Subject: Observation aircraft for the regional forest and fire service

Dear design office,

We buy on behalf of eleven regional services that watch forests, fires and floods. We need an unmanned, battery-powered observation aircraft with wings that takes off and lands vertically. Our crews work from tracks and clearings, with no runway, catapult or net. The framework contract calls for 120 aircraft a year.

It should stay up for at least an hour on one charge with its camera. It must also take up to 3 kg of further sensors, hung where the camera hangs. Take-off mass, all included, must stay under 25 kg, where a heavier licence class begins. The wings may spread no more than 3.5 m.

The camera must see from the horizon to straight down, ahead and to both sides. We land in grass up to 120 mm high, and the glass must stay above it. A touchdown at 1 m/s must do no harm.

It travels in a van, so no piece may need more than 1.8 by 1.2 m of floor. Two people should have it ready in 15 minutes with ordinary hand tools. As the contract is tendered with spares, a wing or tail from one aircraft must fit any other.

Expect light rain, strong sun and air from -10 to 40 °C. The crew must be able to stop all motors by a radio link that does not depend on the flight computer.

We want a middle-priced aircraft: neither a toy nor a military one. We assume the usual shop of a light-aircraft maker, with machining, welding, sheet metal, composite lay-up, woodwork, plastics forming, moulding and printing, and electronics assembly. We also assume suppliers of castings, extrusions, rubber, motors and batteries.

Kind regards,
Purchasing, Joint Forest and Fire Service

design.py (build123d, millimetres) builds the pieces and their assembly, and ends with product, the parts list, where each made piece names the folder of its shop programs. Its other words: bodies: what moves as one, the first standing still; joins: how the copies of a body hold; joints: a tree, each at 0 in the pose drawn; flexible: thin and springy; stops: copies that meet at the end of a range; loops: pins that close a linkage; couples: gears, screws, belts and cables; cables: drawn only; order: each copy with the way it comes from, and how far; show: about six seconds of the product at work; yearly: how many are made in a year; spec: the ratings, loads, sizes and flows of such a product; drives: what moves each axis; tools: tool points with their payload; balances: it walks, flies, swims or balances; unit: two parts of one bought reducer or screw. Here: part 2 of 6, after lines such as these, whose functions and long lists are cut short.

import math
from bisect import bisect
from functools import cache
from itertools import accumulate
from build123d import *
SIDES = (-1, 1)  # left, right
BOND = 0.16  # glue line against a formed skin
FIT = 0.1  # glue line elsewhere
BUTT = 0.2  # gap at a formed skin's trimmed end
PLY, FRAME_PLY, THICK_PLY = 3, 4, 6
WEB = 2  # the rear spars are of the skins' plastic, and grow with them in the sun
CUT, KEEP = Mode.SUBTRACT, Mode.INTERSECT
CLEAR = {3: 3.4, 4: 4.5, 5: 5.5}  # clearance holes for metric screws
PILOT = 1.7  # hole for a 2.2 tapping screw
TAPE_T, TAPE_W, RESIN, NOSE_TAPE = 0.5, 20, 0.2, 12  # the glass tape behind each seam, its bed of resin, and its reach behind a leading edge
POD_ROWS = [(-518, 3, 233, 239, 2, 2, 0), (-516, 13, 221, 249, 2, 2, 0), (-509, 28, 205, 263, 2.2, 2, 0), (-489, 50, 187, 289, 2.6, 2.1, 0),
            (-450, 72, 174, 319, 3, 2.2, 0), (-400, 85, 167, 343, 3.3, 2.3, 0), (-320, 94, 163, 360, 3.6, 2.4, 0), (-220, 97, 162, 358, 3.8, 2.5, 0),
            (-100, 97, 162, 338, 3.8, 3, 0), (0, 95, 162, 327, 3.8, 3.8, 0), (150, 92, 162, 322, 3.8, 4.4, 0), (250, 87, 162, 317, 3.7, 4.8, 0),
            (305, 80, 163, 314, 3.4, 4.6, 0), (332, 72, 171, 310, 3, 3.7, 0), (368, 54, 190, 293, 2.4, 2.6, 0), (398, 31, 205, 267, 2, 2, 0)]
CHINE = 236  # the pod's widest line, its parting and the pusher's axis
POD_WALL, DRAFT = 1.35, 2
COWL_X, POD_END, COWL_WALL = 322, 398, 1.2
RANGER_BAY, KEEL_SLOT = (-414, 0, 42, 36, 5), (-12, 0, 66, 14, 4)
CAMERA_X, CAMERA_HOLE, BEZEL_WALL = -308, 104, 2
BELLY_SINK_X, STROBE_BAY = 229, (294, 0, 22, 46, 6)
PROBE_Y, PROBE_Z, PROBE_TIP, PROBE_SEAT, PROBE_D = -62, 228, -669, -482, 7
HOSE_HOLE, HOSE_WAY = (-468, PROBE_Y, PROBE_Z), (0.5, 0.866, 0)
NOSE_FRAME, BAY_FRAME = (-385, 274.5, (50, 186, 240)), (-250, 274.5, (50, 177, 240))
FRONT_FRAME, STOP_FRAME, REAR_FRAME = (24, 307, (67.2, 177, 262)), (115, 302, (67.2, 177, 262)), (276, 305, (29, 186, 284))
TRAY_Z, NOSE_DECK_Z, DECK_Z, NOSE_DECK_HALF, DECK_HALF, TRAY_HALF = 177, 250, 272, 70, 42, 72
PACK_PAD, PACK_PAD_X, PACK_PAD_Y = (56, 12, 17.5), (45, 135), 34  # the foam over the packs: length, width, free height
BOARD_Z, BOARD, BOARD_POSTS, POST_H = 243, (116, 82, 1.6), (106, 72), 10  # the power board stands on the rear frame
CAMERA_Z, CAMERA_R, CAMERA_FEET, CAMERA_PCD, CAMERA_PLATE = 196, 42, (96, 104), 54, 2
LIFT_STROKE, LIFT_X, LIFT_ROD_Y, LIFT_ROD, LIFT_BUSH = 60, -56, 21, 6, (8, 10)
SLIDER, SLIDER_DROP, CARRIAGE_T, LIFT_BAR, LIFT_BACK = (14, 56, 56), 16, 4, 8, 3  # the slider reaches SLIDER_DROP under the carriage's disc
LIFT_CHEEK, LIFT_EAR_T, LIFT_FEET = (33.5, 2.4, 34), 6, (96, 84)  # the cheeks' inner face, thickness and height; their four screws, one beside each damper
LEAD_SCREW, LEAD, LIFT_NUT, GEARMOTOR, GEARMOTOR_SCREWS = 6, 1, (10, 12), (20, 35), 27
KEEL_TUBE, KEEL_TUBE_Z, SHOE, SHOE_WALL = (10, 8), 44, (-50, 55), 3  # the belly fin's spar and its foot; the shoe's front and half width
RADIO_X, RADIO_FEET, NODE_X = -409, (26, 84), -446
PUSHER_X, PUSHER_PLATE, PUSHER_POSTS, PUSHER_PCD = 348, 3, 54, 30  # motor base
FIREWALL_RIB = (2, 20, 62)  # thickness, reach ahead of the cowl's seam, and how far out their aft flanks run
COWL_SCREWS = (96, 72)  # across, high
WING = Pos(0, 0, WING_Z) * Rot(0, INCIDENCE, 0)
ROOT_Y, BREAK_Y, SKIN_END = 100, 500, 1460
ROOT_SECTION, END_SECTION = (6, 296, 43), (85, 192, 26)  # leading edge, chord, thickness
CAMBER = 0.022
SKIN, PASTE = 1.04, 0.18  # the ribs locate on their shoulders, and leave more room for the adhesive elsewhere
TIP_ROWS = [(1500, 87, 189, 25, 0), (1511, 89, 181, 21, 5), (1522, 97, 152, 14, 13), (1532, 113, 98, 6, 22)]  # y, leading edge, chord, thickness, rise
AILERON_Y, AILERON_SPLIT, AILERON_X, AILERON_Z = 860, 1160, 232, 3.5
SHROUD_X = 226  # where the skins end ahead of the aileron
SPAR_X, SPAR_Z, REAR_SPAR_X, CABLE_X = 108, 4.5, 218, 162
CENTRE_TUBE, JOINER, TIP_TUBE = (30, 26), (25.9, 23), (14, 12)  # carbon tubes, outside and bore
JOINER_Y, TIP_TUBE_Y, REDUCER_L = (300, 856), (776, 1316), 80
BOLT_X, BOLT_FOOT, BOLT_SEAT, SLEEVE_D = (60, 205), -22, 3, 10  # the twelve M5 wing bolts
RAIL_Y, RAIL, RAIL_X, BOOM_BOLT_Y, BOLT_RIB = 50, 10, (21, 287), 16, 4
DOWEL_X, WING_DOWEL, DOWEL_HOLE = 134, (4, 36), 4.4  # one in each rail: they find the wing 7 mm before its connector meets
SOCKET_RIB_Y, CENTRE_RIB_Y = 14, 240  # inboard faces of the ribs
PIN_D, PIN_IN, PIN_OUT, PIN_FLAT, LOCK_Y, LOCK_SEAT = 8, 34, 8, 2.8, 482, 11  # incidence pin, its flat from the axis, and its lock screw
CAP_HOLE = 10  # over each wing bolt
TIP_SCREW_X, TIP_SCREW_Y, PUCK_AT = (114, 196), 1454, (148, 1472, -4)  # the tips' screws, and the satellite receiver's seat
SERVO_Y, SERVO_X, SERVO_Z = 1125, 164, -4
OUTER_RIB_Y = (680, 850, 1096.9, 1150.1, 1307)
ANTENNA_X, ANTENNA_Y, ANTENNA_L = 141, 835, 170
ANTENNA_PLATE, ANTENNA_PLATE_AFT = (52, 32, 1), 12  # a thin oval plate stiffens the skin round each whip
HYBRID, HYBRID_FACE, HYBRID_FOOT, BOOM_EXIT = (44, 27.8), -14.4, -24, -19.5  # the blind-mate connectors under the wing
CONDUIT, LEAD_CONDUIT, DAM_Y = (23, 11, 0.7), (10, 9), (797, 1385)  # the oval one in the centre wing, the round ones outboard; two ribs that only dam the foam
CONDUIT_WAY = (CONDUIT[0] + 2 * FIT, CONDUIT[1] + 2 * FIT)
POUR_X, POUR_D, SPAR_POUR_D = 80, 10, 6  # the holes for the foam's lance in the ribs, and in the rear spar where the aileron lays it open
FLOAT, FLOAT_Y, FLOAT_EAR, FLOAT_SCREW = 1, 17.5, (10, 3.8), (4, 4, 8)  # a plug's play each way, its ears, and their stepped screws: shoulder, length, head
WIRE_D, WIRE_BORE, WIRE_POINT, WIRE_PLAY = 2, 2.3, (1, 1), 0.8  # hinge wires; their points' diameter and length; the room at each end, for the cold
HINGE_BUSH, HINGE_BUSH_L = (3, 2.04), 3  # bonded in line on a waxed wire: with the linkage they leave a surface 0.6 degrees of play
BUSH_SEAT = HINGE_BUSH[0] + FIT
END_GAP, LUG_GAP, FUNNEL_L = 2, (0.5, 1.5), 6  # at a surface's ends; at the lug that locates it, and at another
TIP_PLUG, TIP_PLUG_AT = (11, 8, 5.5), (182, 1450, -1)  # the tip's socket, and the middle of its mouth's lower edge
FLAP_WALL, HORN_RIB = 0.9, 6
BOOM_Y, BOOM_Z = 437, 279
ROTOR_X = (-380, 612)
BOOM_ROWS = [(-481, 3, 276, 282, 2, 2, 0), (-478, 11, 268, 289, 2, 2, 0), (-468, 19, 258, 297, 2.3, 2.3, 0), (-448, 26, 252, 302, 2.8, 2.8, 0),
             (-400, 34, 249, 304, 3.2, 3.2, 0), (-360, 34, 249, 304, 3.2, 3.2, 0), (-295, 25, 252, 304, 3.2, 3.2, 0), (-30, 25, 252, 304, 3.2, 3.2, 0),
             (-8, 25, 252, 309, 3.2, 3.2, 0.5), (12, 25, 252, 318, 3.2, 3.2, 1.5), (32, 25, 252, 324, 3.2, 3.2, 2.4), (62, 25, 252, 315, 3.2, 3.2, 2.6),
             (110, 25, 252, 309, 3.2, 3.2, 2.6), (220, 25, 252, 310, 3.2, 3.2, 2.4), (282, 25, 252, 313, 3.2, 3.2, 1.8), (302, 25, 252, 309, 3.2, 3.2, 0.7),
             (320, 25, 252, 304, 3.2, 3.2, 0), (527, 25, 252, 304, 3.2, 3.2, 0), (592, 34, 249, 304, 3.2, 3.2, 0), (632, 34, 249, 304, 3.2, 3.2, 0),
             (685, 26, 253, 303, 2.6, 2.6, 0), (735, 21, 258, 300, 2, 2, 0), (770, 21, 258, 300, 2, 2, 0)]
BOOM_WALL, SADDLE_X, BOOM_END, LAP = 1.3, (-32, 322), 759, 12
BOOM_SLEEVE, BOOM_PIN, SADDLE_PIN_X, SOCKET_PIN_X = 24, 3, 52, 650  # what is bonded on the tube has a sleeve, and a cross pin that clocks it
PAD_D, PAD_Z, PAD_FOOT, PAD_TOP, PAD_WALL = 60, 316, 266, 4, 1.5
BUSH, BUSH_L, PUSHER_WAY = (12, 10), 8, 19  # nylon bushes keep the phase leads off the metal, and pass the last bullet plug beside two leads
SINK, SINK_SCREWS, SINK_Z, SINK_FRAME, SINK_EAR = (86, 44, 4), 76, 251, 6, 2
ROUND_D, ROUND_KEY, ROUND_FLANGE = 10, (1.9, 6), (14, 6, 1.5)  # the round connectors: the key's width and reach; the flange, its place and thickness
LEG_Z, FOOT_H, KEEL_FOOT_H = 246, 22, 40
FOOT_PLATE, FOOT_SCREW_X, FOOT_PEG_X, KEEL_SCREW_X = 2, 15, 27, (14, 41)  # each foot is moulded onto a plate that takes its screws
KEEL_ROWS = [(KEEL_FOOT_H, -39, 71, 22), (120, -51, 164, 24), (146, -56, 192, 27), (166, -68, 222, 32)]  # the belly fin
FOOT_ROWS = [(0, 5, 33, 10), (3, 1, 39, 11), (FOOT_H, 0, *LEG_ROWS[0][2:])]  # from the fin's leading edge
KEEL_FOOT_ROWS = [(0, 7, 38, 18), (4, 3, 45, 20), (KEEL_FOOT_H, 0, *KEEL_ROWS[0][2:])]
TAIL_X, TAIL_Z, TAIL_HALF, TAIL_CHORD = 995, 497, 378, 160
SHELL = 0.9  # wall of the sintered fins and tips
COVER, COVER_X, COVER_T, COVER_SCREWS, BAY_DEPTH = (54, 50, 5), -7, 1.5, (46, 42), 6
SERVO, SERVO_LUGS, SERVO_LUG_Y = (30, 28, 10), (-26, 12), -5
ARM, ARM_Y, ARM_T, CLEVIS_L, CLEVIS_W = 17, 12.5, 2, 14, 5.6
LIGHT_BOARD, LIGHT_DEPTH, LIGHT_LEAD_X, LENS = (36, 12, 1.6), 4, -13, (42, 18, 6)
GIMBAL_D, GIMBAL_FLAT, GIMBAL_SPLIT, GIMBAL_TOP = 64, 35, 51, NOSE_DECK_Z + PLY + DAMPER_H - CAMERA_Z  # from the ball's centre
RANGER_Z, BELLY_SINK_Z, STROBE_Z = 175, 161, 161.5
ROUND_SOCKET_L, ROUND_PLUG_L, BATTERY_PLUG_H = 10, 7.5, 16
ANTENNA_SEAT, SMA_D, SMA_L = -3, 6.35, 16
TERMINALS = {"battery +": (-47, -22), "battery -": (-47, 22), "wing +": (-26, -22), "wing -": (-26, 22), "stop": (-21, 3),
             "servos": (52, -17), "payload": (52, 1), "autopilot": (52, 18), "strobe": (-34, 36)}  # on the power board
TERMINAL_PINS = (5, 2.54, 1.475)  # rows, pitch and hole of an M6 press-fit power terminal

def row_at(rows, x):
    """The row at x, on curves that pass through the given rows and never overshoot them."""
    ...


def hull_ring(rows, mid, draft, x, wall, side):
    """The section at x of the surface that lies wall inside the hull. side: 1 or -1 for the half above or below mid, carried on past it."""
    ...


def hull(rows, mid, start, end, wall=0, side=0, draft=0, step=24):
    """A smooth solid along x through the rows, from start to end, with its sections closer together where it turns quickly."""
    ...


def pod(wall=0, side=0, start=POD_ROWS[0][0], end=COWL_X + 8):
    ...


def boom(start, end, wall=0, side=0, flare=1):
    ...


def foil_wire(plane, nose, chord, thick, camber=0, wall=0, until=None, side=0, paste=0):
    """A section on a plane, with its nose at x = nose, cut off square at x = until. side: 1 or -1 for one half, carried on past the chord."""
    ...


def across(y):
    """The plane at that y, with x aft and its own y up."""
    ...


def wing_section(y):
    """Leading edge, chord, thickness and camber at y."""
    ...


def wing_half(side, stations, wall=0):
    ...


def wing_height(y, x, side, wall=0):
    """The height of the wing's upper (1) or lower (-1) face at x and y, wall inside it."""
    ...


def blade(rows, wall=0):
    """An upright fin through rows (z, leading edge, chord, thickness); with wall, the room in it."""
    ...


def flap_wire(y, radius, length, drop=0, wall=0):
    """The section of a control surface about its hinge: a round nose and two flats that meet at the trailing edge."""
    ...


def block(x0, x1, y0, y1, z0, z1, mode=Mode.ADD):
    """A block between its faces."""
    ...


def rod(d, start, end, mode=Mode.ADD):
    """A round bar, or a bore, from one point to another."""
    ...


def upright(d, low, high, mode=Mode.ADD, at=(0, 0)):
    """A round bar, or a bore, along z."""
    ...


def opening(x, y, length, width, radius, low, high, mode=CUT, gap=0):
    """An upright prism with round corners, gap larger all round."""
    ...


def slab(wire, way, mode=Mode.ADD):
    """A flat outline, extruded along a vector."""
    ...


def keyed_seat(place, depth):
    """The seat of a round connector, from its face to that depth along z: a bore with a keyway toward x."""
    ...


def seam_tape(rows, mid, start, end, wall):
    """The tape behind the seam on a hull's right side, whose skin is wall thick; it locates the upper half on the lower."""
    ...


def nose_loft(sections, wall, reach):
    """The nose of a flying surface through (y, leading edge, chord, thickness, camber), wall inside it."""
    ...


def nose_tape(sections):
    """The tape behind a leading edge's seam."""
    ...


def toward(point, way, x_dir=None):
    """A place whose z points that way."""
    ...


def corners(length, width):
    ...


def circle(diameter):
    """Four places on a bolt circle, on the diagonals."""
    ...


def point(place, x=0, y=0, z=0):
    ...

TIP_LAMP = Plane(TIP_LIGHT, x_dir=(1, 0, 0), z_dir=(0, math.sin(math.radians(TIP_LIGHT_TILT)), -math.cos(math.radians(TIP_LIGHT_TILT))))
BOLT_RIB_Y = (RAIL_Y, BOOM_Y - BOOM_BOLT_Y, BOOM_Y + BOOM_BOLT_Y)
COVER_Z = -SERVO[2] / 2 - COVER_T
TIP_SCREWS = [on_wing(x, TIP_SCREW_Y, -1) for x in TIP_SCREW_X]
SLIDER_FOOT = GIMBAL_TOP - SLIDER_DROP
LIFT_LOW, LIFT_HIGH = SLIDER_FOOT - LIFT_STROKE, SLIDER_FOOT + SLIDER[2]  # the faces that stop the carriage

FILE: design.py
def make_nose_deck():
    edge = [(-462, 36), (-400, NOSE_DECK_HALF), (BAY_FRAME[0] + FRAME_PLY, NOSE_DECK_HALF)]
    with BuildPart() as deck:
        with BuildSketch(Plane.XY.offset(NOSE_DECK_Z)) as plan:
            Polygon(*[(x, -y) for x, y in edge], *edge[::-1], align=None)
            fillet(plan.vertices().group_by(Axis.X)[0], 8)
            with Locations((CAMERA_X, 0)):
                Circle(CAMERA_R + 10, mode=CUT)
                with Locations((LIFT_X + 3, 0)):
                    RectangleRounded(40, SLIDER[1] + 16, 4, mode=CUT)
                with Locations(*corners(*CAMERA_FEET)):
                    Circle(CLEAR[3] / 2, mode=CUT)
            with Locations((RADIO_X, 0)):
                with Locations(*corners(*RADIO_FEET)):
                    Circle(CLEAR[3] / 2, mode=CUT)
            with Locations((NODE_X, 0)):
                SlotOverall(22, 12, 90, mode=CUT)
        extrude(amount=PLY)
    return deck.part


def make_camera_plate():  # a fork on the four dampers; the carriage sinks through it
    with BuildPart() as plate:
        with BuildSketch():
            with Locations((-2, 0)):
                RectangleRounded(CAMERA_FEET[0] + 16, CAMERA_FEET[1] + 12, 6)
            Circle(GIMBAL_D / 2 + 5, mode=CUT)
            with Locations((LIFT_X, 0)):
                Rectangle(-2 * LIFT_X, SLIDER[1] + 8.4, mode=CUT)
            with Locations(*corners(*CAMERA_FEET), *corners(*LIFT_FEET)):
                Circle(CLEAR[3] / 2, mode=CUT)
        extrude(amount=CAMERA_PLATE)
    return plate.part


def make_lift_frame():  # a channel with a bar at each end for the guide rods; its two cheeks reach past the camera, and stand on the plate beside the four dampers
    front, rear, half = LIFT_X - SLIDER[0] / 2 - 1, LIFT_X + SLIDER[0] / 2, SLIDER[1] / 2 + 1
    low, high, seat = LIFT_LOW - LIFT_BAR, LIFT_HIGH + LIFT_BAR, GIMBAL_TOP + CAMERA_PLATE
    (inner, thick, height), back, end = LIFT_CHEEK, front - LIFT_BACK, LIFT_FEET[0] / 2 + 5
    with BuildPart() as frame:
        block(back, rear, -half - LIFT_BACK, half + LIFT_BACK, low, high)
        block(back, rear, -inner, inner, seat, seat + height)
        for s in SIDES:
            with BuildSketch(across(s * (inner + thick / 2))):
                Polygon((back, seat), (end, seat), (end, seat + LIFT_EAR_T + 2), (rear + 12, seat + height), (back, seat + height), align=None)
            extrude(amount=thick / 2, both=True)
        for x, y in corners(*LIFT_FEET):
            block(x - 5, x + 5, *sorted((math.copysign(inner, y), y + math.copysign(4.5, y))), seat, seat + LIFT_EAR_T)
            upright(CLEAR[3], seat, seat + LIFT_EAR_T, CUT, (x, y))
        block(front, rear + 5, -half, half, LIFT_LOW, LIFT_HIGH, CUT)
        for z in (LIFT_LOW + 8, LIFT_HIGH - 54):
            block(back, front, -19, 19, z, z + 46, CUT)
        for s in SIDES:
            upright(LIFT_ROD + FIT, low + 2, high, CUT, (LIFT_X, s * LIFT_ROD_Y))
            upright(4, low, low + 2, CUT, (LIFT_X, s * LIFT_ROD_Y))
            upright(PILOT, LIFT_HIGH, high, CUT, (LIFT_X, s * GEARMOTOR_SCREWS / 2))
        upright(LEAD_SCREW + 1, low, high, CUT, (LIFT_X, 0))
    return frame.part


def make_camera_carriage():  # the gimbal hangs under its disc, and it hangs on the lead screw's nut; with 3 kg
    deck, nut = GIMBAL_TOP + CARRIAGE_T, SLIDER_FOOT + (SLIDER[2] - LIFT_NUT[1]) / 2
    with BuildPart() as carriage:
        upright(GIMBAL_D, GIMBAL_TOP, deck)
        block(LIFT_X, -20, -24, 24, GIMBAL_TOP, deck)
        opening(LIFT_X, 0, *SLIDER[:2], 3, SLIDER_FOOT, LIFT_HIGH, Mode.ADD)
        for y in (-12, 12):
            with BuildSketch(across(y)):
                Polygon((LIFT_X, deck), (26, deck), (26, deck + 3), (LIFT_X + SLIDER[0] / 2, LIFT_HIGH - 2), (LIFT_X, LIFT_HIGH - 2), align=None)
            extrude(amount=1.5, both=True)
        for s in SIDES:
            at = (LIFT_X, s * LIFT_ROD_Y)
            upright(LIFT_ROD + 1, SLIDER_FOOT, LIFT_HIGH, CUT, at)
            for z in (SLIDER_FOOT, LIFT_HIGH - LIFT_BUSH[1]):
                upright(LIFT_BUSH[0] + FIT, z, z + LIFT_BUSH[1], CUT, at)
            block(LIFT_X - SLIDER[0], LIFT_X + 3, *sorted((s * 8, s * 14.5)), SLIDER_FOOT + 4, LIFT_HIGH - 4, CUT)
        half = LIFT_NUT[0] / 2 + FIT
        block(LIFT_X - SLIDER[0], LIFT_X + half, -half, half, nut - FIT, nut + LIFT_NUT[1] + FIT, CUT)
        upright(LEAD_SCREW + 1, SLIDER_FOOT, LIFT_HIGH, CUT, (LIFT_X, 0))
        upright(16, GIMBAL_TOP, deck, CUT)
        for at in circle(CAMERA_PCD):
            upright(CLEAR[3], GIMBAL_TOP, deck, CUT, at)
    return carriage.part


RAIL_HOLES = [(BOLT_X[0], 5), (BOLT_X[1], 5), (CABLE_X, 3)]  # x, thread
DOWEL_SEAT = WING_DOWEL[0] - 0.02


@cache
def make_wing_rail():  # in the wing's frame
    with BuildPart() as rail:
        block(*RAIL_X, -RAIL / 2, RAIL / 2, BOLT_FOOT - RAIL, BOLT_FOOT)
        for x, thread in RAIL_HOLES:
            with Locations((x, 0, BOLT_FOOT)):
                Hole(thread / 2)
        with Locations((DOWEL_X, 0, BOLT_FOOT)):
            Hole(DOWEL_SEAT / 2)
    return rail.part


def float_seat():
    """The room over a blind-mate plug's seat, in the wing's frame, with its play all round, and the holes for its two inserts."""
    with BuildPart() as room:
        opening(CABLE_X, 0, *HYBRID, 2, HYBRID_FOOT, 0, Mode.ADD, FLOAT)
        with BuildSketch(Plane((CABLE_X, 0, HYBRID_FOOT))):
            SlotCenterToCenter(2 * FLOAT_Y, FLOAT_EAR[0] + 2 * FLOAT, 90)
        extrude(amount=-HYBRID_FOOT)
        for s in SIDES:
            upright(4, HYBRID_FOOT - 7, HYBRID_FOOT, at=(CABLE_X, s * FLOAT_Y))
    return room.part


def make_plug_bridge():  # carries the pod's half of the wing connector between the rails, and two pads over the packs
    half, reach, start = RAIL_Y - RAIL / 2 - 0.5, HYBRID[0] / 2 + FLOAT + 0.5, PACK_PAD_X[1]
    with BuildPart(mode=Mode.PRIVATE) as legs:  # upright in the pod
        for s in SIDES:
            block(start, start + PACK_PAD[0], *sorted((s * (PACK_PAD_Y - PACK_PAD[1] / 2), s * half)), DECK_Z, DECK_Z + 2)
            block(start + 4, start + PACK_PAD[0] - 8, *sorted((s * (half - 2), s * half)), DECK_Z, point(WING, CABLE_X, 0, HYBRID_FOOT - 1).Z)
    with BuildPart() as bridge:
        opening(CABLE_X, 0, 2 * reach - 4, 2 * RAIL_Y + RAIL, 4, BOLT_FOOT, BOLT_FOOT + 3, Mode.ADD)
        block(CABLE_X - reach - 2, CABLE_X + reach + 2, -half, half, HYBRID_FOOT - 5, BOLT_FOOT + 6)
        for low, high in ((HYBRID_FOOT - 5, HYBRID_FOOT - 2), (BOLT_FOOT + 3, BOLT_FOOT + 6)):
            block(CABLE_X - reach, CABLE_X + reach, 2 - half, half - 2, low, high, CUT)
        block(CABLE_X - reach, CABLE_X + reach, 2 - half, half - 2, HYBRID_FOOT, BOLT_FOOT + 3, CUT)
        add(WING.inverse() * legs.part)
        for s in SIDES:
            upright(8, HYBRID_FOOT - 7, HYBRID_FOOT, at=(CABLE_X, s * FLOAT_Y))
        add(float_seat(), mode=CUT)
        opening(CABLE_X, 0, HYBRID[0] - 4, HYBRID[1] - 4, 2, HYBRID_FOOT - 5, 0)
        with Locations(*[(CABLE_X, s * RAIL_Y, BOLT_FOOT) for s in SIDES]):
            Hole(CLEAR[3] / 2)
    return bridge.part


def make_firewall():  # with the pusher on it, its first mode lies at 210 Hz, well over the 133 Hz of full speed
    seat = PUSHER_X - PUSHER_PLATE
    with BuildPart() as wall:
        add(hull(POD_ROWS, CHINE, COWL_X - 10, COWL_X + 5, POD_WALL + FIT / 4, draft=DRAFT))
        add(hull(POD_ROWS, CHINE, COWL_X - 11, COWL_X + 6, POD_WALL + 2.2, draft=DRAFT), mode=CUT)
        slab(hull_ring(POD_ROWS, CHINE, DRAFT, COWL_X - 1, POD_WALL + 1.2, 0), (-2, 0, 0))
        with BuildSketch(Plane.YZ.offset(COWL_X - 4)):  # cooling air and the phase leads pass here
            with Locations((0, CHINE)):
                RectangleRounded(38, 116, 12)
                RectangleRounded(124, 38, 12)
        extrude(amount=4, mode=CUT)
        with BuildPart():  # four deep ribs box the posts in, and taper from them to the rim
            (thick, ahead, foot), post = FIREWALL_RIB, PUSHER_POSTS / 2
            flank = [(COWL_X - ahead, post), (COWL_X - 10, 70), (COWL_X - 10, 80), (COWL_X - 1, 80), (COWL_X - 1, foot), (seat - 1, post + 4)]
            with BuildSketch(*(Plane((0, 0, CHINE), x_dir=(1, 0, 0), z_dir=way).offset(post) for way in ((0, 1, 0), (0, -1, 0), (0, 0, 1), (0, 0, -1)))):
                Polygon(*flank, *[(x, -y) for x, y in flank[::-1]], align=None)
            extrude(amount=thick / 2, both=True)
            add(hull(POD_ROWS, CHINE, COWL_X - ahead - 1, seat, POD_WALL + 1.6, draft=DRAFT, step=12), mode=KEEP)
        for y, z in corners(PUSHER_POSTS, PUSHER_POSTS):
            rod(11, (COWL_X - 3, y, CHINE + z), (seat, y, CHINE + z))
            rod(5, (seat - 11, y, CHINE + z), (seat, y, CHINE + z), CUT)
        for y, z in corners(*COWL_SCREWS):
            rod(9, (COWL_X - 7, y, CHINE + z), (COWL_X, y, CHINE + z))
            rod(4, (COWL_X - 7, y, CHINE + z), (COWL_X, y, CHINE + z), CUT)
    return wall.part


def make_pusher_plate():
    with BuildPart() as plate:
        with BuildSketch() as outline:
            RectangleRounded(PUSHER_POSTS + 12, PUSHER_POSTS + 12, 6)
            Circle(6, mode=CUT)
            with Locations(*corners(PUSHER_POSTS, PUSHER_POSTS), *circle(PUSHER_PCD)):
                Circle(CLEAR[4] / 2, mode=CUT)
            with PolarLocations(PUSHER_WAY, 4):
                Circle(BUSH[0] / 2 + FIT, mode=CUT)
        extrude(amount=PUSHER_PLATE)
    return plate.part


def make_cowl():
    with BuildPart() as cowl:
        add(hull(POD_ROWS, CHINE, COWL_X, POD_END, draft=DRAFT, step=12))
        scoops = [((COWL_X + 8, s * 67, CHINE - 16), (POD_END - 12, s * 31, CHINE - 10)) for s in SIDES]
        for mouth, tail in scoops:
            way = Vector(tail) - Vector(mouth)
            add(Solid.make_cone(12, 8, way.length, Plane(mouth, z_dir=way)))
        add(hull(POD_ROWS, CHINE, COWL_X - 1, POD_END + 1, COWL_WALL, draft=DRAFT, step=12), mode=CUT)
        for mouth, tail in scoops:
            way = Vector(tail) - Vector(mouth)
            add(Solid.make_cone(10.8, 7, way.length - 4, Plane(Vector(mouth) - way.normalized() * 0.5, z_dir=way)), mode=CUT)
        inside = hull(POD_ROWS, CHINE, COWL_X - 1, POD_END + 1, COWL_WALL / 2, draft=DRAFT, step=20)
        for y, z in corners(*COWL_SCREWS):  # wells for the screws
            add(Solid.make_cylinder(4.6, 60, Plane((COWL_X, y, CHINE + z), z_dir=(1, 0, 0))) & inside)
            rod(7, (COWL_X + 3, y, CHINE + z), (POD_END, y, CHINE + z), CUT)
            rod(CLEAR[3], (COWL_X, y, CHINE + z), (COWL_X + 3, y, CHINE + z), CUT)
    return cowl.part


def foot_socket(x, z):
    """The hole that takes a wear foot's insert and screw."""
    upright(4, z, z + 9, CUT, (x, 0))


def make_belly_fin():
    x, top = KEEL_SLOT[0], TRAY_Z - FIT
    with BuildPart() as keel:
        add(blade(KEEL_ROWS))
        room = [(z, *row_at(KEEL_ROWS[:2], z)) for z in (KEEL_TUBE_Z + 10,)] + KEEL_ROWS[1:3] + [(159, *row_at(KEEL_ROWS[2:], 159))]
        with BuildPart(mode=CUT):  # the hollow, less three webs, the rear two with holes for the powder
            add(blade(room, SHELL + 0.4))
            for at in (x, 30, 70):
                block(at - 0.8, at + 0.8, -20, 20, 0, 170, CUT)
            for at in (30, 70):
                rod(6, (at - 2, 0, 140), (at + 2, 0, 140))
        add(pod(-FIT, -1), mode=CUT)
        opening(*KEEL_SLOT, 156, top, Mode.ADD)  # the tongue, bonded in the shoe
        for s in SIDES:
            opening(x + s * 20, 0, 20, KEEL_SLOT[3] - 5, 3, 150, TRAY_Z)
        upright(KEEL_TUBE[0] + 3, KEEL_TUBE_Z + 9, top, at=(x, 0))  # the spar's sleeve
        upright(KEEL_TUBE[0] + 2 * FIT, KEEL_TUBE_Z, top, CUT, (x, 0))
        for x in KEEL_SCREW_X:
            foot_socket(KEEL_ROWS[0][1] + x, KEEL_FOOT_H)
    return keel.part


def make_keel_shoe():  # takes the belly fin's tongue, and spreads a landing over the belly, the tray and the front frame
    (start, half), end, x = SHOE, FRONT_FRAME[0] - FIT, KEEL_SLOT[0]
    with BuildPart() as shoe:
        block(start, end, -half, half, 150, TRAY_Z - FIT)
        add(pod(POD_WALL + BOND, -1), mode=KEEP)
        for s in SIDES:
            for x0, x1 in ((start + SHOE_WALL, x - SHOE_WALL / 2), (x + SHOE_WALL / 2, end - SHOE_WALL)):
                block(x0, x1, *sorted((s * (KEEL_SLOT[3] / 2 + SHOE_WALL), s * (half - SHOE_WALL))), 150, TRAY_Z, CUT)
        opening(*KEEL_SLOT, 150, TRAY_Z, gap=FIT)
    return shoe.part


def foot_plate(rows, holes):
    z, nose, chord, thick = rows[-1]
    with BuildPart() as plate:
        slab(foil_wire(Plane.XY.offset(z), nose, chord, thick, 0, 1.5, 0.7 * chord), (0, 0, -FOOT_PLATE))
        for x, d in holes:
            upright(d, 0, z, CUT, (x, 0))
    return plate.part


@cache
def make_foot_plate():
    return foot_plate(FOOT_ROWS, [(FOOT_SCREW_X, CLEAR[3]), (FOOT_PEG_X, 4)])


@cache
def make_belly_foot_plate():
    return foot_plate(KEEL_FOOT_ROWS, [(x, CLEAR[3]) for x in KEEL_SCREW_X])


def rubber_foot(rows, plate, screws):
    """A rubber blade under its plate; its screws' heads lie right under the plate, in wells."""
    height = rows[-1][0]
    with BuildPart() as foot:
        add(blade(rows))
        add(plate, mode=CUT)
        for x in screws:
            upright(6, 0, height - FOOT_PLATE, CUT, (x, 0))
            upright(CLEAR[3], 0, height, CUT, (x, 0))
    return foot.part


@cache
def make_foot():  # under each lower fin
    with BuildPart() as foot:
        add(rubber_foot(FOOT_ROWS, make_foot_plate(), [FOOT_SCREW_X]))
        upright(4, FOOT_H, FOOT_H + 4, at=(FOOT_PEG_X, 0))
    return foot.part


def make_belly_foot():  # with 22.3 kg on it, it gives 6 mm in a landing at 0.4 m/s; at 1.3 m/s it takes 20 J in 16 mm, at 3 kN, and its screws stay 19 mm off the ground
    return rubber_foot(KEEL_FOOT_ROWS, make_belly_foot_plate(), KEEL_SCREW_X)


def make_camera_bezel():  # leaves the gimbal 5 mm all round to sway in
    at, top = (CAMERA_X, 0), 172
    with BuildPart(mode=Mode.PRIVATE) as flange:  # bonded to the inside of the belly
        upright(CAMERA_HOLE + 7, 155, top, at=at)
        add(pod(POD_WALL + FIT, -1), mode=KEEP)
    with BuildPart() as bezel:
        upright(CAMERA_HOLE, 155, top, at=at)
        add(pod(-0.6, -1), mode=KEEP)
        add(flange.part)
        upright(CAMERA_HOLE - 2 * BEZEL_WALL, 150, top, CUT, at)
    return bezel.part


def make_rangefinder_bezel():
    with BuildPart() as bezel:
        opening(*RANGER_BAY, 155, RANGER_Z + 8, Mode.ADD)
        add(pod(-0.6, -1), mode=KEEP)
        opening(*RANGER_BAY, RANGER_Z, 190, gap=FIT - 2)
        opening(*RANGER_BAY, 150, 190, gap=-4)
    return bezel.part


def light_pocket(place):
    """The pocket for a light board under a lens's seat, and the way for its lead."""
    with BuildPart() as pocket:
        opening(0, 0, *LIGHT_BOARD[:2], 2, -LIGHT_DEPTH, 0, Mode.ADD, 0.2)
        opening(0, 0, *LENS[:2], 6, 0, LENS[2], Mode.ADD, 0.2)
        rod(7, (LIGHT_LEAD_X, 0, -LIGHT_DEPTH - 12), (LIGHT_LEAD_X, 0, 0))
    add(place * pocket.part, mode=CUT)


def make_strobe_holder():
    with BuildPart() as holder:
        opening(0, 0, STROBE_BAY[3], STROBE_BAY[2], STROBE_BAY[4], -LIGHT_DEPTH - 2, 0, Mode.ADD)
        light_pocket(Location())
    return holder.part


def make_lens():
    with BuildPart() as lens:
        opening(0, 0, *LENS[:2], 6, 0, LENS[2], Mode.ADD)
        fillet(lens.edges().group_by(Axis.Z)[-1], 5)
        with BuildPart(mode=CUT) as room:
            opening(0, 0, *LENS[:2], 6, 0, LENS[2] - 1.5, Mode.ADD, -1.5)
            fillet(room.edges().group_by(Axis.Z)[-1], 3.5)
    return lens.part


@cache
def make_light_board():
    with BuildPart() as board:
        opening(0, 0, *LIGHT_BOARD[:2], 2, 0, LIGHT_BOARD[2], Mode.ADD)
    return board.part


def make_power_board():
    with BuildPart() as board:
        opening(0, 0, *BOARD[:2], 3, 0, BOARD[2], Mode.ADD)
        with Locations(*corners(*BOARD_POSTS)):
            Hole(1.6)
        rows, pitch, drill = TERMINAL_PINS
        with Locations(*(TERMINALS[f"{name} {pole}"] for name in ("battery", "wing") for pole in "+-")):
            with GridLocations(pitch, pitch, rows, rows):
                Hole(drill / 2)
    return board.part


def make_probe_socket():
    with BuildPart() as socket:
        with BuildSketch(Plane((0, PROBE_Y, PROBE_Z))):
            Polygon((-506, 0), (-436, 0), (-436, 4), (-460, 7), (-492, 7), (-506, 4.8), align=None)
        revolve(axis=Axis((0, PROBE_Y, PROBE_Z), (1, 0, 0)))
        add(pod(-FIT, -1), mode=CUT)
        rod(PROBE_D + FIT, (-507, PROBE_Y, PROBE_Z), (PROBE_SEAT, PROBE_Y, PROBE_Z), CUT)
        rod(5.5, (PROBE_SEAT, PROBE_Y, PROBE_Z), (HOSE_HOLE[0] + 4, PROBE_Y, PROBE_Z), CUT)
    return socket.part


# ---------------------------------------------------------------- wing
CENTRE_STATIONS = (-BREAK_Y - 20, -ROOT_Y, ROOT_Y, BREAK_Y + 20)
OUTER_STATIONS = (BREAK_Y - 20, SKIN_END + 20)
WING_BOLTS = [(x, s * y) for y in BOLT_RIB_Y for s in SIDES for x in BOLT_X]
CENTRE_TOP_HOLES = [(x, y, CAP_HOLE) for x, y in (*WING_BOLTS, *((BOLT_X[1], s * LOCK_Y) for s in SIDES))]
CENTRE_BOTTOM_HOLES = [(x, y, SLEEVE_D + 1) for x, y in WING_BOLTS] + [(DOWEL_X, s * RAIL_Y, 8) for s in SIDES]
CENTRE_OPENINGS = [(CABLE_X, y, HYBRID[0] + 3, HYBRID[1] + 3, 3.5) for y in (-BOOM_Y, 0, BOOM_Y)]
AILERON_CUT = (SHROUD_X + 50, (AILERON_Y + SKIN_END + 20) / 2, 100, SKIN_END + 20 - AILERON_Y, 3)
WING_SERVO_OPENING = (SERVO_X + COVER_X, SERVO_Y, COVER[0] + 0.4, COVER[1] + 0.4, COVER[2])
ANTENNA_HOLE, TIP_SCREW_HOLE = (ANTENNA_X, ANTENNA_Y, 7), 2.4


def skin(outside, inside, side, y0, y1, holes=(), openings=(), x1=400):
    """One formed half of a flying surface, with its routed holes."""
    with BuildPart() as half:
        add(outside)
        add(inside, mode=CUT)
        block(-10, x1, y0, y1, *sorted((side * BOND / 2, side * 50)), KEEP)
        for x, y, d in holes:
            rod(d, (x, y, -40), (x, y, 40), CUT)
        for hole in openings:
            opening(*hole, -40, 40)
    return half.part

def wing_skin(side, stations, y0, y1, holes=(), openings=()):
    return skin(wing_half(side, stations), wing_half(side, (stations[0] - 1, *stations[1:-1], stations[-1] + 1), SKIN), side, y0, y1, holes, openings)


def make_centre_top_skin():
    return wing_skin(1, CENTRE_STATIONS, BUTT - BREAK_Y, BREAK_Y - BUTT, CENTRE_TOP_HOLES)


def make_centre_bottom_skin():
    return wing_skin(-1, CENTRE_STATIONS, BUTT - BREAK_Y, BREAK_Y - BUTT, CENTRE_BOTTOM_HOLES, CENTRE_OPENINGS)


def outer_skin(side, holes=(), openings=()):
    def thinning(y):  # the sheet forms thinner at the edge ahead of the aileron
        ends = [(SHROUD_X - 4, SKIN + 0.1), (SHROUD_X + 1, SKIN - 0.3)]
        return Wire.make_polygon([(x, y, wing_height(y, x, side, wall)) for x, wall in ends] + [(x, y, AILERON_Z) for x, _ in ends[::-1]])
    with BuildPart() as half:
        add(wing_skin(side, OUTER_STATIONS, BREAK_Y + BUTT, SKIN_END - BUTT, holes, [AILERON_CUT, *openings]))
        add(Solid.make_loft([thinning(y) for y in (AILERON_Y + 4, SKIN_END)], True), mode=CUT)
    return half.part


@cache
def make_right_top_skin():
    return outer_skin(1)


@cache
def make_right_bottom_skin():
    with BuildPart() as half:
        add(outer_skin(-1, [ANTENNA_HOLE], [WING_SERVO_OPENING]))
        for at in TIP_SCREWS:
            rod(TIP_SCREW_HOLE, point(at, z=2), point(at, z=-3), CUT)
    return half.part


def wing_sections(*stations):
    return [(y, *wing_section(y)) for y in stations]


def make_centre_nose_tape():
    end = BREAK_Y - THICK_PLY - 1
    return nose_tape(wing_sections(-end, -ROOT_Y, ROOT_Y, end))


@cache
def make_right_nose_tape():
    return nose_tape(wing_sections(BREAK_Y + THICK_PLY + 1, SKIN_END - LAP - 1))


BAY_WALLS = {"centre": (BOLT_RIB_Y[0] + BOLT_RIB / 2, CENTRE_RIB_Y), "boom": (CENTRE_RIB_Y + PLY, BOLT_RIB_Y[1] - BOLT_RIB / 2),
             "root": (BREAK_Y + THICK_PLY, OUTER_RIB_Y[0]), "inner": (OUTER_RIB_Y[0] + PLY, DAM_Y[0]), "wing": (OUTER_RIB_Y[1] + PLY, OUTER_RIB_Y[2]),
             "tip": (OUTER_RIB_Y[3] + PLY, OUTER_RIB_Y[4]), "end": (OUTER_RIB_Y[4] + PLY, DAM_Y[1])}  # the ribs' faces between which foam is poured
CONDUIT_Y = {"Centre": (BOLT_RIB_Y[0] - BOLT_RIB / 2, BOOM_Y - 17), "Root": (BREAK_Y + ROUND_PLUG_L, DAM_Y[0] + PLY),
             "Wing": (OUTER_RIB_Y[1], OUTER_RIB_Y[2] + PLY), "Tip": (OUTER_RIB_Y[3], DAM_Y[1] + PLY)}
NOSE_ROOM = SKIN + RESIN + TAPE_T + BOND  # the ribs' noses lie against the seam's tape, and shut each bay there


@cache
def wing_core(bay):
    """Rigid foam that keeps the skins from wrinkling, poured as a weighed shot into one bay of the closed and wired wing, round the waxed tube and the conduit.
    The four inner bays are filled on end, the lower first, by a lance through the ribs' holes; the three outer ones nose down, through the rear spar."""
    start, end = BAY_WALLS[bay][0] + FIT, BAY_WALLS[bay][1] - FIT
    kink = [ROOT_Y] * (start < ROOT_Y)
    spanwise_cut = lambda d, x, y0, y1: rod(d + 2 * FIT, (x, y0, SPAR_Z), (x, y1, SPAR_Z), CUT)
    with BuildPart() as core:
        add(Solid.make_loft([foil_wire(across(y), *wing_section(y), SKIN + BOND, REAR_SPAR_X - FIT) for y in (start, *kink, end)], True))
        with BuildPart(mode=CUT):
            add(nose_loft(wing_sections(start - 1, *kink, end + 1), 0, NOSE_TAPE + 0.3))
            add(nose_loft(wing_sections(start - 2, *kink, end + 2), NOSE_ROOM, NOSE_TAPE + 1), mode=CUT)
        if end < BREAK_Y:
            spanwise_cut(CENTRE_TUBE[0], SPAR_X, 0, BREAK_Y)
            with BuildSketch(Plane.XZ):
                with Locations((CABLE_X, SPAR_Z)):
                    SlotOverall(*CONDUIT_WAY)
            extrude(amount=-BREAK_Y, mode=CUT)
            y = BOLT_RIB_Y[0] if kink else BOLT_RIB_Y[1]  # the bolt rib's bosses
            spanwise_cut(CENTRE_TUBE[0] + 4, SPAR_X, y - 7 - FIT, y + 7 + FIT)
            for x, d in (*((x, 16) for x in BOLT_X), *[(DOWEL_X, 10)] * len(kink)):
                upright(d + 2 * FIT, -40, 40, CUT, (x, y))
        else:
            for d, x, y0, y1 in ((JOINER[0], SPAR_X, JOINER_Y[0], JOINER_Y[1] + FIT), (TIP_TUBE[0], SPAR_X, TIP_TUBE_Y[0], TIP_TUBE_Y[1] + FIT), (LEAD_CONDUIT[0], CABLE_X, BREAK_Y, SKIN_END),
                                 (ROUND_FLANGE[0], CABLE_X, BREAK_Y, BREAK_Y + ROUND_PLUG_L + FIT), (PIN_D, BOLT_X[1], BREAK_Y, BREAK_Y + PIN_OUT + FIT)):
                spanwise_cut(d, x, y0, y1)
    return core.part


def make_right_centre_core():
    return wing_core("centre")


def make_right_boom_core():
    return wing_core("boom")


def make_right_root_core():
    return wing_core("root")


def make_right_inner_core():
    return wing_core("inner")


def make_right_wing_core():
    return wing_core("wing")


def make_right_tip_core():
    return wing_core("tip")


def make_right_end_core():
    return wing_core("end")


def rib_outline(y, until=REAR_SPAR_X, paste=PASTE):
    return foil_wire(across(0), *wing_section(y), SKIN + BOND, until, paste=paste)


def rib(y, thick, tube, tab=7, pin=False, flat=False, lug=False, eye=True, pour=False):
    """A wing rib that fits at y: a tab for the rear spar and a nose that leaves room for the tape, or, at the wing's joint, the whole chord, with the connector and the incidence pin."""
    nose, chord, *_ = wing_section(y)
    with BuildPart() as web:
        slab(rib_outline(y, nose + 0.9 * chord if pin else REAR_SPAR_X), (0, thick, 0))
        if not pin:
            block(0, nose + NOSE_TAPE + 0.3, 0, thick, -30, 30, CUT)
            slab(foil_wire(across(0), *wing_section(y), NOSE_ROOM, nose + NOSE_TAPE + 1), (0, thick, 0))
            with BuildSketch(Plane.XZ):
                with Locations((REAR_SPAR_X, AILERON_Z)):
                    Rectangle(AILERON_X - REAR_SPAR_X if lug else WEB, tab, align=(Align.MIN, Align.CENTER))
                if lug:
                    with Locations((AILERON_X, AILERON_Z)):
                        Circle(tab / 2)
                        if eye:
                            Circle(BUSH_SEAT / 2, mode=CUT)
            extrude(amount=-thick)
        with BuildSketch(Plane.XZ):
            if tube:
                with Locations((SPAR_X, SPAR_Z)):
                    Circle(tube / 2 + FIT)
            if pin:
                with Locations((BOLT_X[1], SPAR_Z)):
                    Circle(PIN_D / 2 + FIT)
                if flat:
                    with Locations((BOLT_X[1], SPAR_Z + PIN_FLAT + FIT + 1)):
                        Rectangle(PIN_D, 2, mode=CUT)
            else:
                with Locations((CABLE_X, SPAR_Z)):
                    SlotOverall(*CONDUIT_WAY) if y < BREAK_Y else Circle(LEAD_CONDUIT[0] / 2 + FIT)
            if pour:
                with Locations((POUR_X, SPAR_Z)):
                    Circle(POUR_D / 2)
        extrude(amount=-thick, mode=CUT)
        if pin:
            keyed_seat(toward((CABLE_X, 0, SPAR_Z), (0, 1, 0), (1, 0, 0)), thick)
    return web.part


@cache
def make_socket_rib():
    return rib(SOCKET_RIB_Y + PLY, PLY, CENTRE_TUBE[0])


@cache
def make_centre_rib():
    return rib(CENTRE_RIB_Y + PLY, PLY, CENTRE_TUBE[0], pour=True)


@cache
def make_end_rib():
    return rib(BREAK_Y - THICK_PLY / 2, THICK_PLY, CENTRE_TUBE[0], pin=True, pour=True)


@cache
def make_root_rib():
    return rib(BREAK_Y + THICK_PLY, THICK_PLY, JOINER[0], pin=True, flat=True, pour=True)


@cache
def make_inner_rib():
    return rib(OUTER_RIB_Y[0] + PLY, PLY, JOINER[0], pour=True)


@cache
def make_inner_dam():
    return rib(DAM_Y[0] + PLY, PLY, JOINER[0])


@cache
def make_antenna_rib():  # its blind lug stops the aileron's wire
    return rib(OUTER_RIB_Y[1] + PLY, PLY, JOINER[0], lug=True, eye=False)


@cache
def make_servo_rib():
    return rib(OUTER_RIB_Y[2] + PLY, PLY, TIP_TUBE[0])


@cache
def make_hinge_rib():
    return rib(OUTER_RIB_Y[3] + PLY, PLY, TIP_TUBE[0], lug=True)


@cache
def make_tip_rib():
    return rib(OUTER_RIB_Y[4] + PLY, PLY, TIP_TUBE[0])


@cache
def make_end_dam():
    return rib(DAM_Y[1] + PLY, PLY, 0)


@cache
def make_aileron_rib():  # hangs from the top skin beside the aileron and carries its hinge wire
    with BuildPart() as web:
        slab(rib_outline(AILERON_Y, AILERON_X + 34, PASTE / 2).moved(Pos(0, 0, PASTE / 3)), (0, THICK_PLY, 0))
        block(0, REAR_SPAR_X + WEB, -1, 10, -30, 30, CUT)
        rod(BUSH_SEAT, (AILERON_X, 0, AILERON_Z), (AILERON_X, THICK_PLY, AILERON_Z), CUT)
    return web.part


def bolt_rib(y, dowel=False):  # takes two wing bolts to the spars
    with BuildPart() as web:
        add(rib(y + BOLT_RIB / 2, BOLT_RIB, CENTRE_TUBE[0], pour=not dowel).moved(Pos(0, -BOLT_RIB / 2, 0)))
        with BuildPart() as bosses:
            for x in BOLT_X:
                rod(16, (x, 0, -30), (x, 0, 30))
            rod(CENTRE_TUBE[0] + 4, (SPAR_X, -7, SPAR_Z), (SPAR_X, 7, SPAR_Z))
            if dowel:
                upright(10, -30, 9, at=(DOWEL_X, 0))
            slab(rib_outline(y + 8).moved(Pos(0, -9, 0)), (0, 18, 0), KEEP)
        rod(CENTRE_TUBE[0] + 2 * FIT, (SPAR_X, -9, SPAR_Z), (SPAR_X, 9, SPAR_Z), CUT)
        for x in BOLT_X:
            rod(SLEEVE_D + FIT, (x, 0, -30), (x, 0, 30), CUT)
            rod(SLEEVE_D + 3.4, (x, 0, BOLT_SEAT - 2), (x, 0, 30), CUT)
        if dowel:
            upright(DOWEL_HOLE, -30, 7, CUT, (DOWEL_X, 0))
            with Locations((DOWEL_X, 0, wing_height(y, DOWEL_X, -1, SKIN) + 1)):  # its lead-in
                Cone(DOWEL_HOLE / 2 + 2, DOWEL_HOLE / 2, 3, mode=CUT)
    return web.part


@cache
def make_pod_bolt_rib():
    return bolt_rib(BOLT_RIB_Y[0], dowel=True)


@cache
def make_inner_bolt_rib():
    return bolt_rib(BOLT_RIB_Y[1])


@cache
def make_outer_bolt_rib():
    return bolt_rib(BOLT_RIB_Y[2])


@cache
def make_bolt_sleeve():
    with BuildPart() as sleeve:
        rod(SLEEVE_D, (0, 0, BOLT_FOOT), (0, 0, BOLT_SEAT))
        chamfer(sleeve.edges().group_by(Axis.Z)[0], 0.5)
        rod(SLEEVE_D + 3, (0, 0, BOLT_SEAT - 2), (0, 0, BOLT_SEAT))
        Hole(CLEAR[5] / 2)
    return sleeve.part


def rear_spar(stations, slots, holes=()):
    """A web between the skins, slotted for the ribs' tabs: (middle, thickness) each."""
    edge = lambda side: [(y, wing_height(y, REAR_SPAR_X + WEB, side, SKIN + BOND + PASTE / 2)) for y in stations]
    with BuildPart() as web:
        with BuildSketch(Plane.YZ):
            Polygon(*edge(-1), *edge(1)[::-1], align=None)
            for y, thick in slots:
                with Locations((y, AILERON_Z)):
                    Rectangle(thick + 2 * FIT, 7 + 2 * FIT, mode=CUT)
            for y in holes:
                with Locations((y, AILERON_Z)):
                    Circle(SPAR_POUR_D / 2, mode=CUT)
        extrude(amount=WEB)
    return web.part


def make_centre_rear_spar():
    end = BREAK_Y - THICK_PLY
    slots = [(y + PLY / 2, PLY) for y in (SOCKET_RIB_Y, CENTRE_RIB_Y)] + [(y, BOLT_RIB) for y in BOLT_RIB_Y]
    return rear_spar((-end, -ROOT_Y, ROOT_Y, end), [(s * y, thick) for y, thick in slots for s in SIDES])


@cache
def make_outer_rear_spar():  # each outer bay is poured at one end and vented at the other
    holes = [y - way * 15 for bay in ("wing", "tip", "end") for y, way in zip(BAY_WALLS[bay], SIDES)]
    return rear_spar((BREAK_Y + THICK_PLY, SKIN_END - 1), [(y + PLY / 2, PLY) for y in (*OUTER_RIB_Y, *DAM_Y)], holes)


PIN_BLOCK_Y = (BOLT_RIB_Y[2] + 8 + FIT, BREAK_Y - THICK_PLY)


@cache
def make_pin_block():  # about the lock screw
    with BuildPart() as holder:
        block(-8, 8, PIN_BLOCK_Y[0] - LOCK_Y, PIN_BLOCK_Y[1] - LOCK_Y, SPAR_Z - 8, LOCK_SEAT)
        rod(PIN_D + 2 * FIT, (0, -30, SPAR_Z), (0, 30, SPAR_Z), CUT)
        Hole(CLEAR[4] / 2)
    return holder.part


@cache
def make_incidence_pin():  # z runs inboard from the wing's joint; its flat clocks it in the root rib, and the flat's end sets its depth
    with BuildPart() as pin:
        rod(PIN_D, (0, 0, -PIN_OUT), (0, 0, PIN_IN))
        chamfer(pin.edges().filter_by(GeomType.CIRCLE), 1)
        rod(4, (-5, 0, BREAK_Y - LOCK_Y), (5, 0, BREAK_Y - LOCK_Y), CUT)
        block(PIN_FLAT, PIN_D, -PIN_D, PIN_D, -PIN_OUT, 0, CUT)
    return pin.part


@cache
def make_spar_reducer():  # joins the tip tube to the joiner
    with BuildPart() as bush:
        rod(JOINER[1] - 2 * FIT, (0, 0, 0), (0, 0, REDUCER_L))
        chamfer(bush.edges().filter_by(GeomType.CIRCLE), 0.8)
        with BuildSketch(Plane.XY.offset(15)):
            Circle(JOINER[1])
            Circle(TIP_TUBE[0] / 2 + 1.4, mode=CUT)
        extrude(amount=REDUCER_L - 30, mode=CUT)
        Hole(TIP_TUBE[0] / 2 + FIT)
    return bush.part


@cache
def make_antenna_block():  # about the antenna's axis
    reach = OUTER_RIB_Y[1] - ANTENNA_Y
    with BuildPart() as holder:
        block(-8, 8, -8, reach, ANTENNA_SEAT - 6, ANTENNA_SEAT)
        block(-8, 8, reach - 4, reach, ANTENNA_SEAT, 14)  # the flange that is bonded to the rib
        Hole(3.25)
    return holder.part


@cache
def make_antenna_plate():  # about the middle of its bonded face
    length, width, thick = ANTENNA_PLATE
    with BuildPart() as plate:
        with BuildSketch():
            SlotOverall(length, width)
            with Locations((-ANTENNA_PLATE_AFT, 0)):
                Circle(ANTENNA_HOLE[2] / 2 + 0.5, mode=CUT)
        extrude(amount=-thick)
    return plate.part


def funnel(y, way, radius):
    """On an inner wall at y, a funnel that opens that way and leads the hinge wire into its bore; it fills a nose of that radius."""
    rod(2 * radius - FLAP_WALL, (0, y - way * 2.8, 0), (0, y + way * FUNNEL_L, 0))
    add(Solid.make_cone(WIRE_BORE / 2, radius - FLAP_WALL - 0.35, FUNNEL_L, Plane((0, y, 0), z_dir=(0, way, 0))), mode=CUT)


def bush_seat(y, way):
    """The seat of a hinge bush, from a face at y inward."""
    rod(BUSH_SEAT, (0, y, 0), (0, y + way * HINGE_BUSH_L, 0), CUT)


def aileron(y0, y1, ends):
    """A length of the right aileron, about its hinge, hollow between two solid ends. Its wire comes from the tip, and is guided again half way."""
    radius = lambda y: (wing_height(y, AILERON_X, 1) - wing_height(y, AILERON_X, -1)) / 2 - 0.2
    wire = lambda y, wall: flap_wire(y, radius(y), sum(wing_section(y)[:2]) - AILERON_X, AILERON_Z, wall)
    with BuildPart() as flap:
        add(Solid.make_loft([wire(y, 0) for y in (y0, y1)], True))
        add(Solid.make_loft([wire(y, FLAP_WALL) for y in (y0 + ends[0], y1 - ends[1])], True), mode=CUT)
        for y in (y0 + ends[0], (y0 + y1) / 2):
            funnel(y, 1, radius(y))
        rod(WIRE_BORE, (0, y0, 0), (0, y1, 0), CUT)
        rod(5.2, (14, y0, -1), (14, y0 + ends[0] + 1, -1), CUT)  # lets the powder out
    return flap.part


def horn(y, root):
    """The control horn under a hinge, as long as the servo's arm."""
    with BuildSketch(across(y - ARM_T / 2)) as outline:
        Polygon((0.5, -root), (-3, -ARM), (2.6, -ARM - 1.5), (13, -root), align=None)
        with Locations((0, -ARM)):
            Circle(3)
            Circle(BUSH_SEAT / 2, mode=CUT)
    extrude(outline.sketch, amount=-ARM_T)


# Where the hinge bushes lie in the right aileron: the face that each goes in at, and the way in
AILERON_SEATS = [(AILERON_Y + END_GAP, 1), (OUTER_RIB_Y[3] - LUG_GAP[0], -1), (SKIN_END - END_GAP, -1)]


@cache
def make_right_inner_aileron():
    with BuildPart() as flap:
        add(aileron(AILERON_SEATS[0][0], AILERON_SPLIT, (5, 26)))
        block(-12, 5, OUTER_RIB_Y[3] - LUG_GAP[0], OUTER_RIB_Y[3] + PLY + LUG_GAP[0], -12, 12, CUT)
        rod(5, (14, AILERON_SPLIT, -1), (14, AILERON_SPLIT + 6, -1))
        horn(SERVO_Y + ARM_Y, 4)
        for seat in AILERON_SEATS[:2]:
            bush_seat(*seat)
    return flap.part


@cache
def make_right_outer_aileron():
    with BuildPart() as flap:
        add(aileron(AILERON_SPLIT + FIT, AILERON_SEATS[2][0], (6, 5)))
        bush_seat(*AILERON_SEATS[2])
    return flap.part


def wire_profile(length):
    """Radius and z along a hinge wire that is pointed at both ends."""
    (d, run), r = WIRE_POINT, WIRE_D / 2
    return [(d / 2, 0), (r, run), (r, length - run), (d / 2, length)]


def hinge_wire(length):
    with BuildPart() as wire:
        with BuildSketch(Plane.XZ):
            Polygon((0, 0), *wire_profile(length), (0, length), align=None)
        revolve(axis=Axis.Z)
    return wire.part


AILERON_WIRE, AILERON_WIRE_Y = SKIN_END + 8 - (AILERON_Y - THICK_PLY), OUTER_RIB_Y[1] + PLY + WIRE_PLAY
ELEVATOR_WIRE = 2 * (TAIL_HALF + 6)
RUDDER_WIRE, GRUB_Y = 220, ELEVATOR_WIRE / 2 + WIRE_PLAY


@cache
def make_aileron_wire():
    return hinge_wire(AILERON_WIRE)


def make_elevator_wire():
    return hinge_wire(ELEVATOR_WIRE)


@cache
def make_rudder_wire():
    return hinge_wire(RUDDER_WIRE)


@cache
def make_right_tip():  # screwed on: it shuts the aileron's wire in, and is free of the wing after 12 mm; its lead is then unplugged at its mouth
    def wire(y, nose, chord, thick, rise, wall=0, until=None):
        return foil_wire(across(y), nose, chord, thick, CAMBER * chord, wall, until).moved(Pos(0, 0, rise))
    root = (SKIN_END, *END_SECTION, 0)
    with BuildPart() as tip:
        add(Solid.make_loft([wire(*row) for row in (root, *TIP_ROWS)], True))
        slab(rib_outline(SKIN_END, REAR_SPAR_X - 1).moved(Pos(0, SKIN_END, 0)), (0, -LAP, 0))
        rooms = [(SKIN_END - LAP - 1, *END_SECTION, 0, 2.5), (SKIN_END + 2, *END_SECTION, 0, 2.5), (SKIN_END + 5, *END_SECTION, 0, 1.5), (*TIP_ROWS[0], 1.3), (*TIP_ROWS[1], 2),
                 (TIP_ROWS[2][0], 103, 142, 8.5, TIP_ROWS[2][4], 0)]
        add(Solid.make_loft([wire(*row, REAR_SPAR_X - 3) for row in rooms], True), mode=CUT)
        x, y, seat = PUCK_AT
        upright(24, wing_height(y, x, -1) + 0.9, seat - FIT, at=(x, y))
        for at in TIP_SCREWS:
            rod(6, point(at, z=-2), point(at, z=-7))
            rod(PILOT, point(at), point(at, z=-7), CUT)
        with BuildPart(mode=Mode.PRIVATE) as boss:
            opening(0, 0, *LENS[:2], 6, -LIGHT_DEPTH - 4, 0, Mode.ADD, 0.5)
        add(TIP_LAMP.location * boss.part)
        light_pocket(TIP_LAMP.location)
        for d, depth in ((WIRE_BORE, AILERON_WIRE_Y + AILERON_WIRE + WIRE_PLAY - SKIN_END), (BUSH_SEAT, HINGE_BUSH_L)):
            rod(d, (AILERON_X, SKIN_END, AILERON_Z), (AILERON_X, SKIN_END + depth, AILERON_Z), CUT)
        (x, y, z), (width, length, height) = TIP_PLUG_AT, TIP_PLUG  # the socket's cradle
        block(x - width / 2 - 1.5, x + width / 2 + 1.5, y, y + length + 1.5, z - 3.8, z + 2)
        block(x - width / 2 - FIT, x + width / 2 + FIT, y, y + length + FIT, z - FIT, z + height, CUT)
    return tip.part


# ---------------------------------------------------------------- servo bays
def servo_frame():
    with BuildPart() as frame:
        with BuildSketch(Plane((COVER_X, 0, COVER_Z + COVER_T))):
            RectangleRounded(*COVER)
            RectangleRounded(COVER[0] - 6, COVER[1] - 6, 2, mode=CUT)
            with Locations(*corners(*COVER_SCREWS)):
                Circle(3)
                Circle(PILOT / 2, mode=CUT)
        extrude(amount=BAY_DEPTH)
    return frame.part


@cache
def make_servo_frame():
    return servo_frame()


@cache
def make_right_servo_cover():
    with BuildPart() as cover:
        opening(COVER_X, 0, *COVER, COVER_Z, COVER_Z + COVER_T, Mode.ADD)
        for wall, mode in ((0, Mode.ADD), (1, CUT)):  # the blister over the arm, open aft
            with BuildSketch(across(ARM_Y - 4.6 + wall)):
                with BuildLine():
                    arc = ThreePointArc((-25 + 3 * wall, COVER_Z), (-12, COVER_Z - 12 + wall), (2, COVER_Z - 15.5 + wall))
                    Polyline(arc @ 1, (9 + wall, COVER_Z - 15.5 + wall), (9 + wall, COVER_Z), arc @ 0)
                make_face()
            extrude(amount=2 * wall - 11.2, mode=mode)
        block(-9, CLEVIS_L + 1, ARM_Y - 3.6, ARM_Y + 5.6, COVER_Z, COVER_Z + COVER_T, CUT)
        for x in SERVO_LUGS:
            rod(5.5, (x, SERVO_LUG_Y, COVER_Z + COVER_T), (x, SERVO_LUG_Y, -0.75))
            rod(PILOT, (x, SERVO_LUG_Y, COVER_Z), (x, SERVO_LUG_Y, 0), CUT)
        with Locations(*[(COVER_X + x, y, COVER_Z) for x, y in corners(*COVER_SCREWS)]):
            Hole(1.2)
    return cover.part


# ---------------------------------------------------------------- booms
BOOM_PIN_X = (SADDLE_PIN_X, *ROTOR_X, SOCKET_PIN_X)
FRONT_SPAN, REAR_SPAN = (BOOM_ROWS[0][0], SADDLE_X[0]), (SADDLE_X[1], BOOM_END)


def arm_body(span, side, wall=0):
    """Half of a boom's arm, running on past its open ends."""
    past = 8 if not wall else 9
    return boom(max(span[0] - past, BOOM_ROWS[0][0]), span[1] + past, wall, side, 0)


def arm_shell(span, side, rotor):
    with BuildPart() as shell:
        add(arm_body(span, side))
        add(arm_body(span, side, BOOM_WALL), mode=CUT)
        block(span[0] + BUTT if span[0] > 0 else -500, span[1] - BUTT, -50, 50, *sorted((BOOM_Z + side * BOND / 2, BOOM_Z + side * 50)), KEEP)
        if side > 0:
            rod(PAD_D + 2 * FIT, (rotor, 0, BOOM_Z), (rotor, 0, PAD_Z), CUT)
        else:
            opening(rotor, 0, *SINK[:2], 6, SINK_Z - 5, BOOM_Z, gap=FIT)
    return shell.part


@cache
def make_front_arm_top():
    return arm_shell(FRONT_SPAN, 1, ROTOR_X[0])


@cache
def make_front_arm_bottom():
    return arm_shell(FRONT_SPAN, -1, ROTOR_X[0])


@cache
def make_rear_arm_top():
    return arm_shell(REAR_SPAN, 1, ROTOR_X[1])


@cache
def make_rear_arm_bottom():
    return arm_shell(REAR_SPAN, -1, ROTOR_X[1])


def arm_tape(start, end):
    return seam_tape([(*r[:6], 0) for r in BOOM_ROWS], BOOM_Z, start, end, BOOM_WALL)
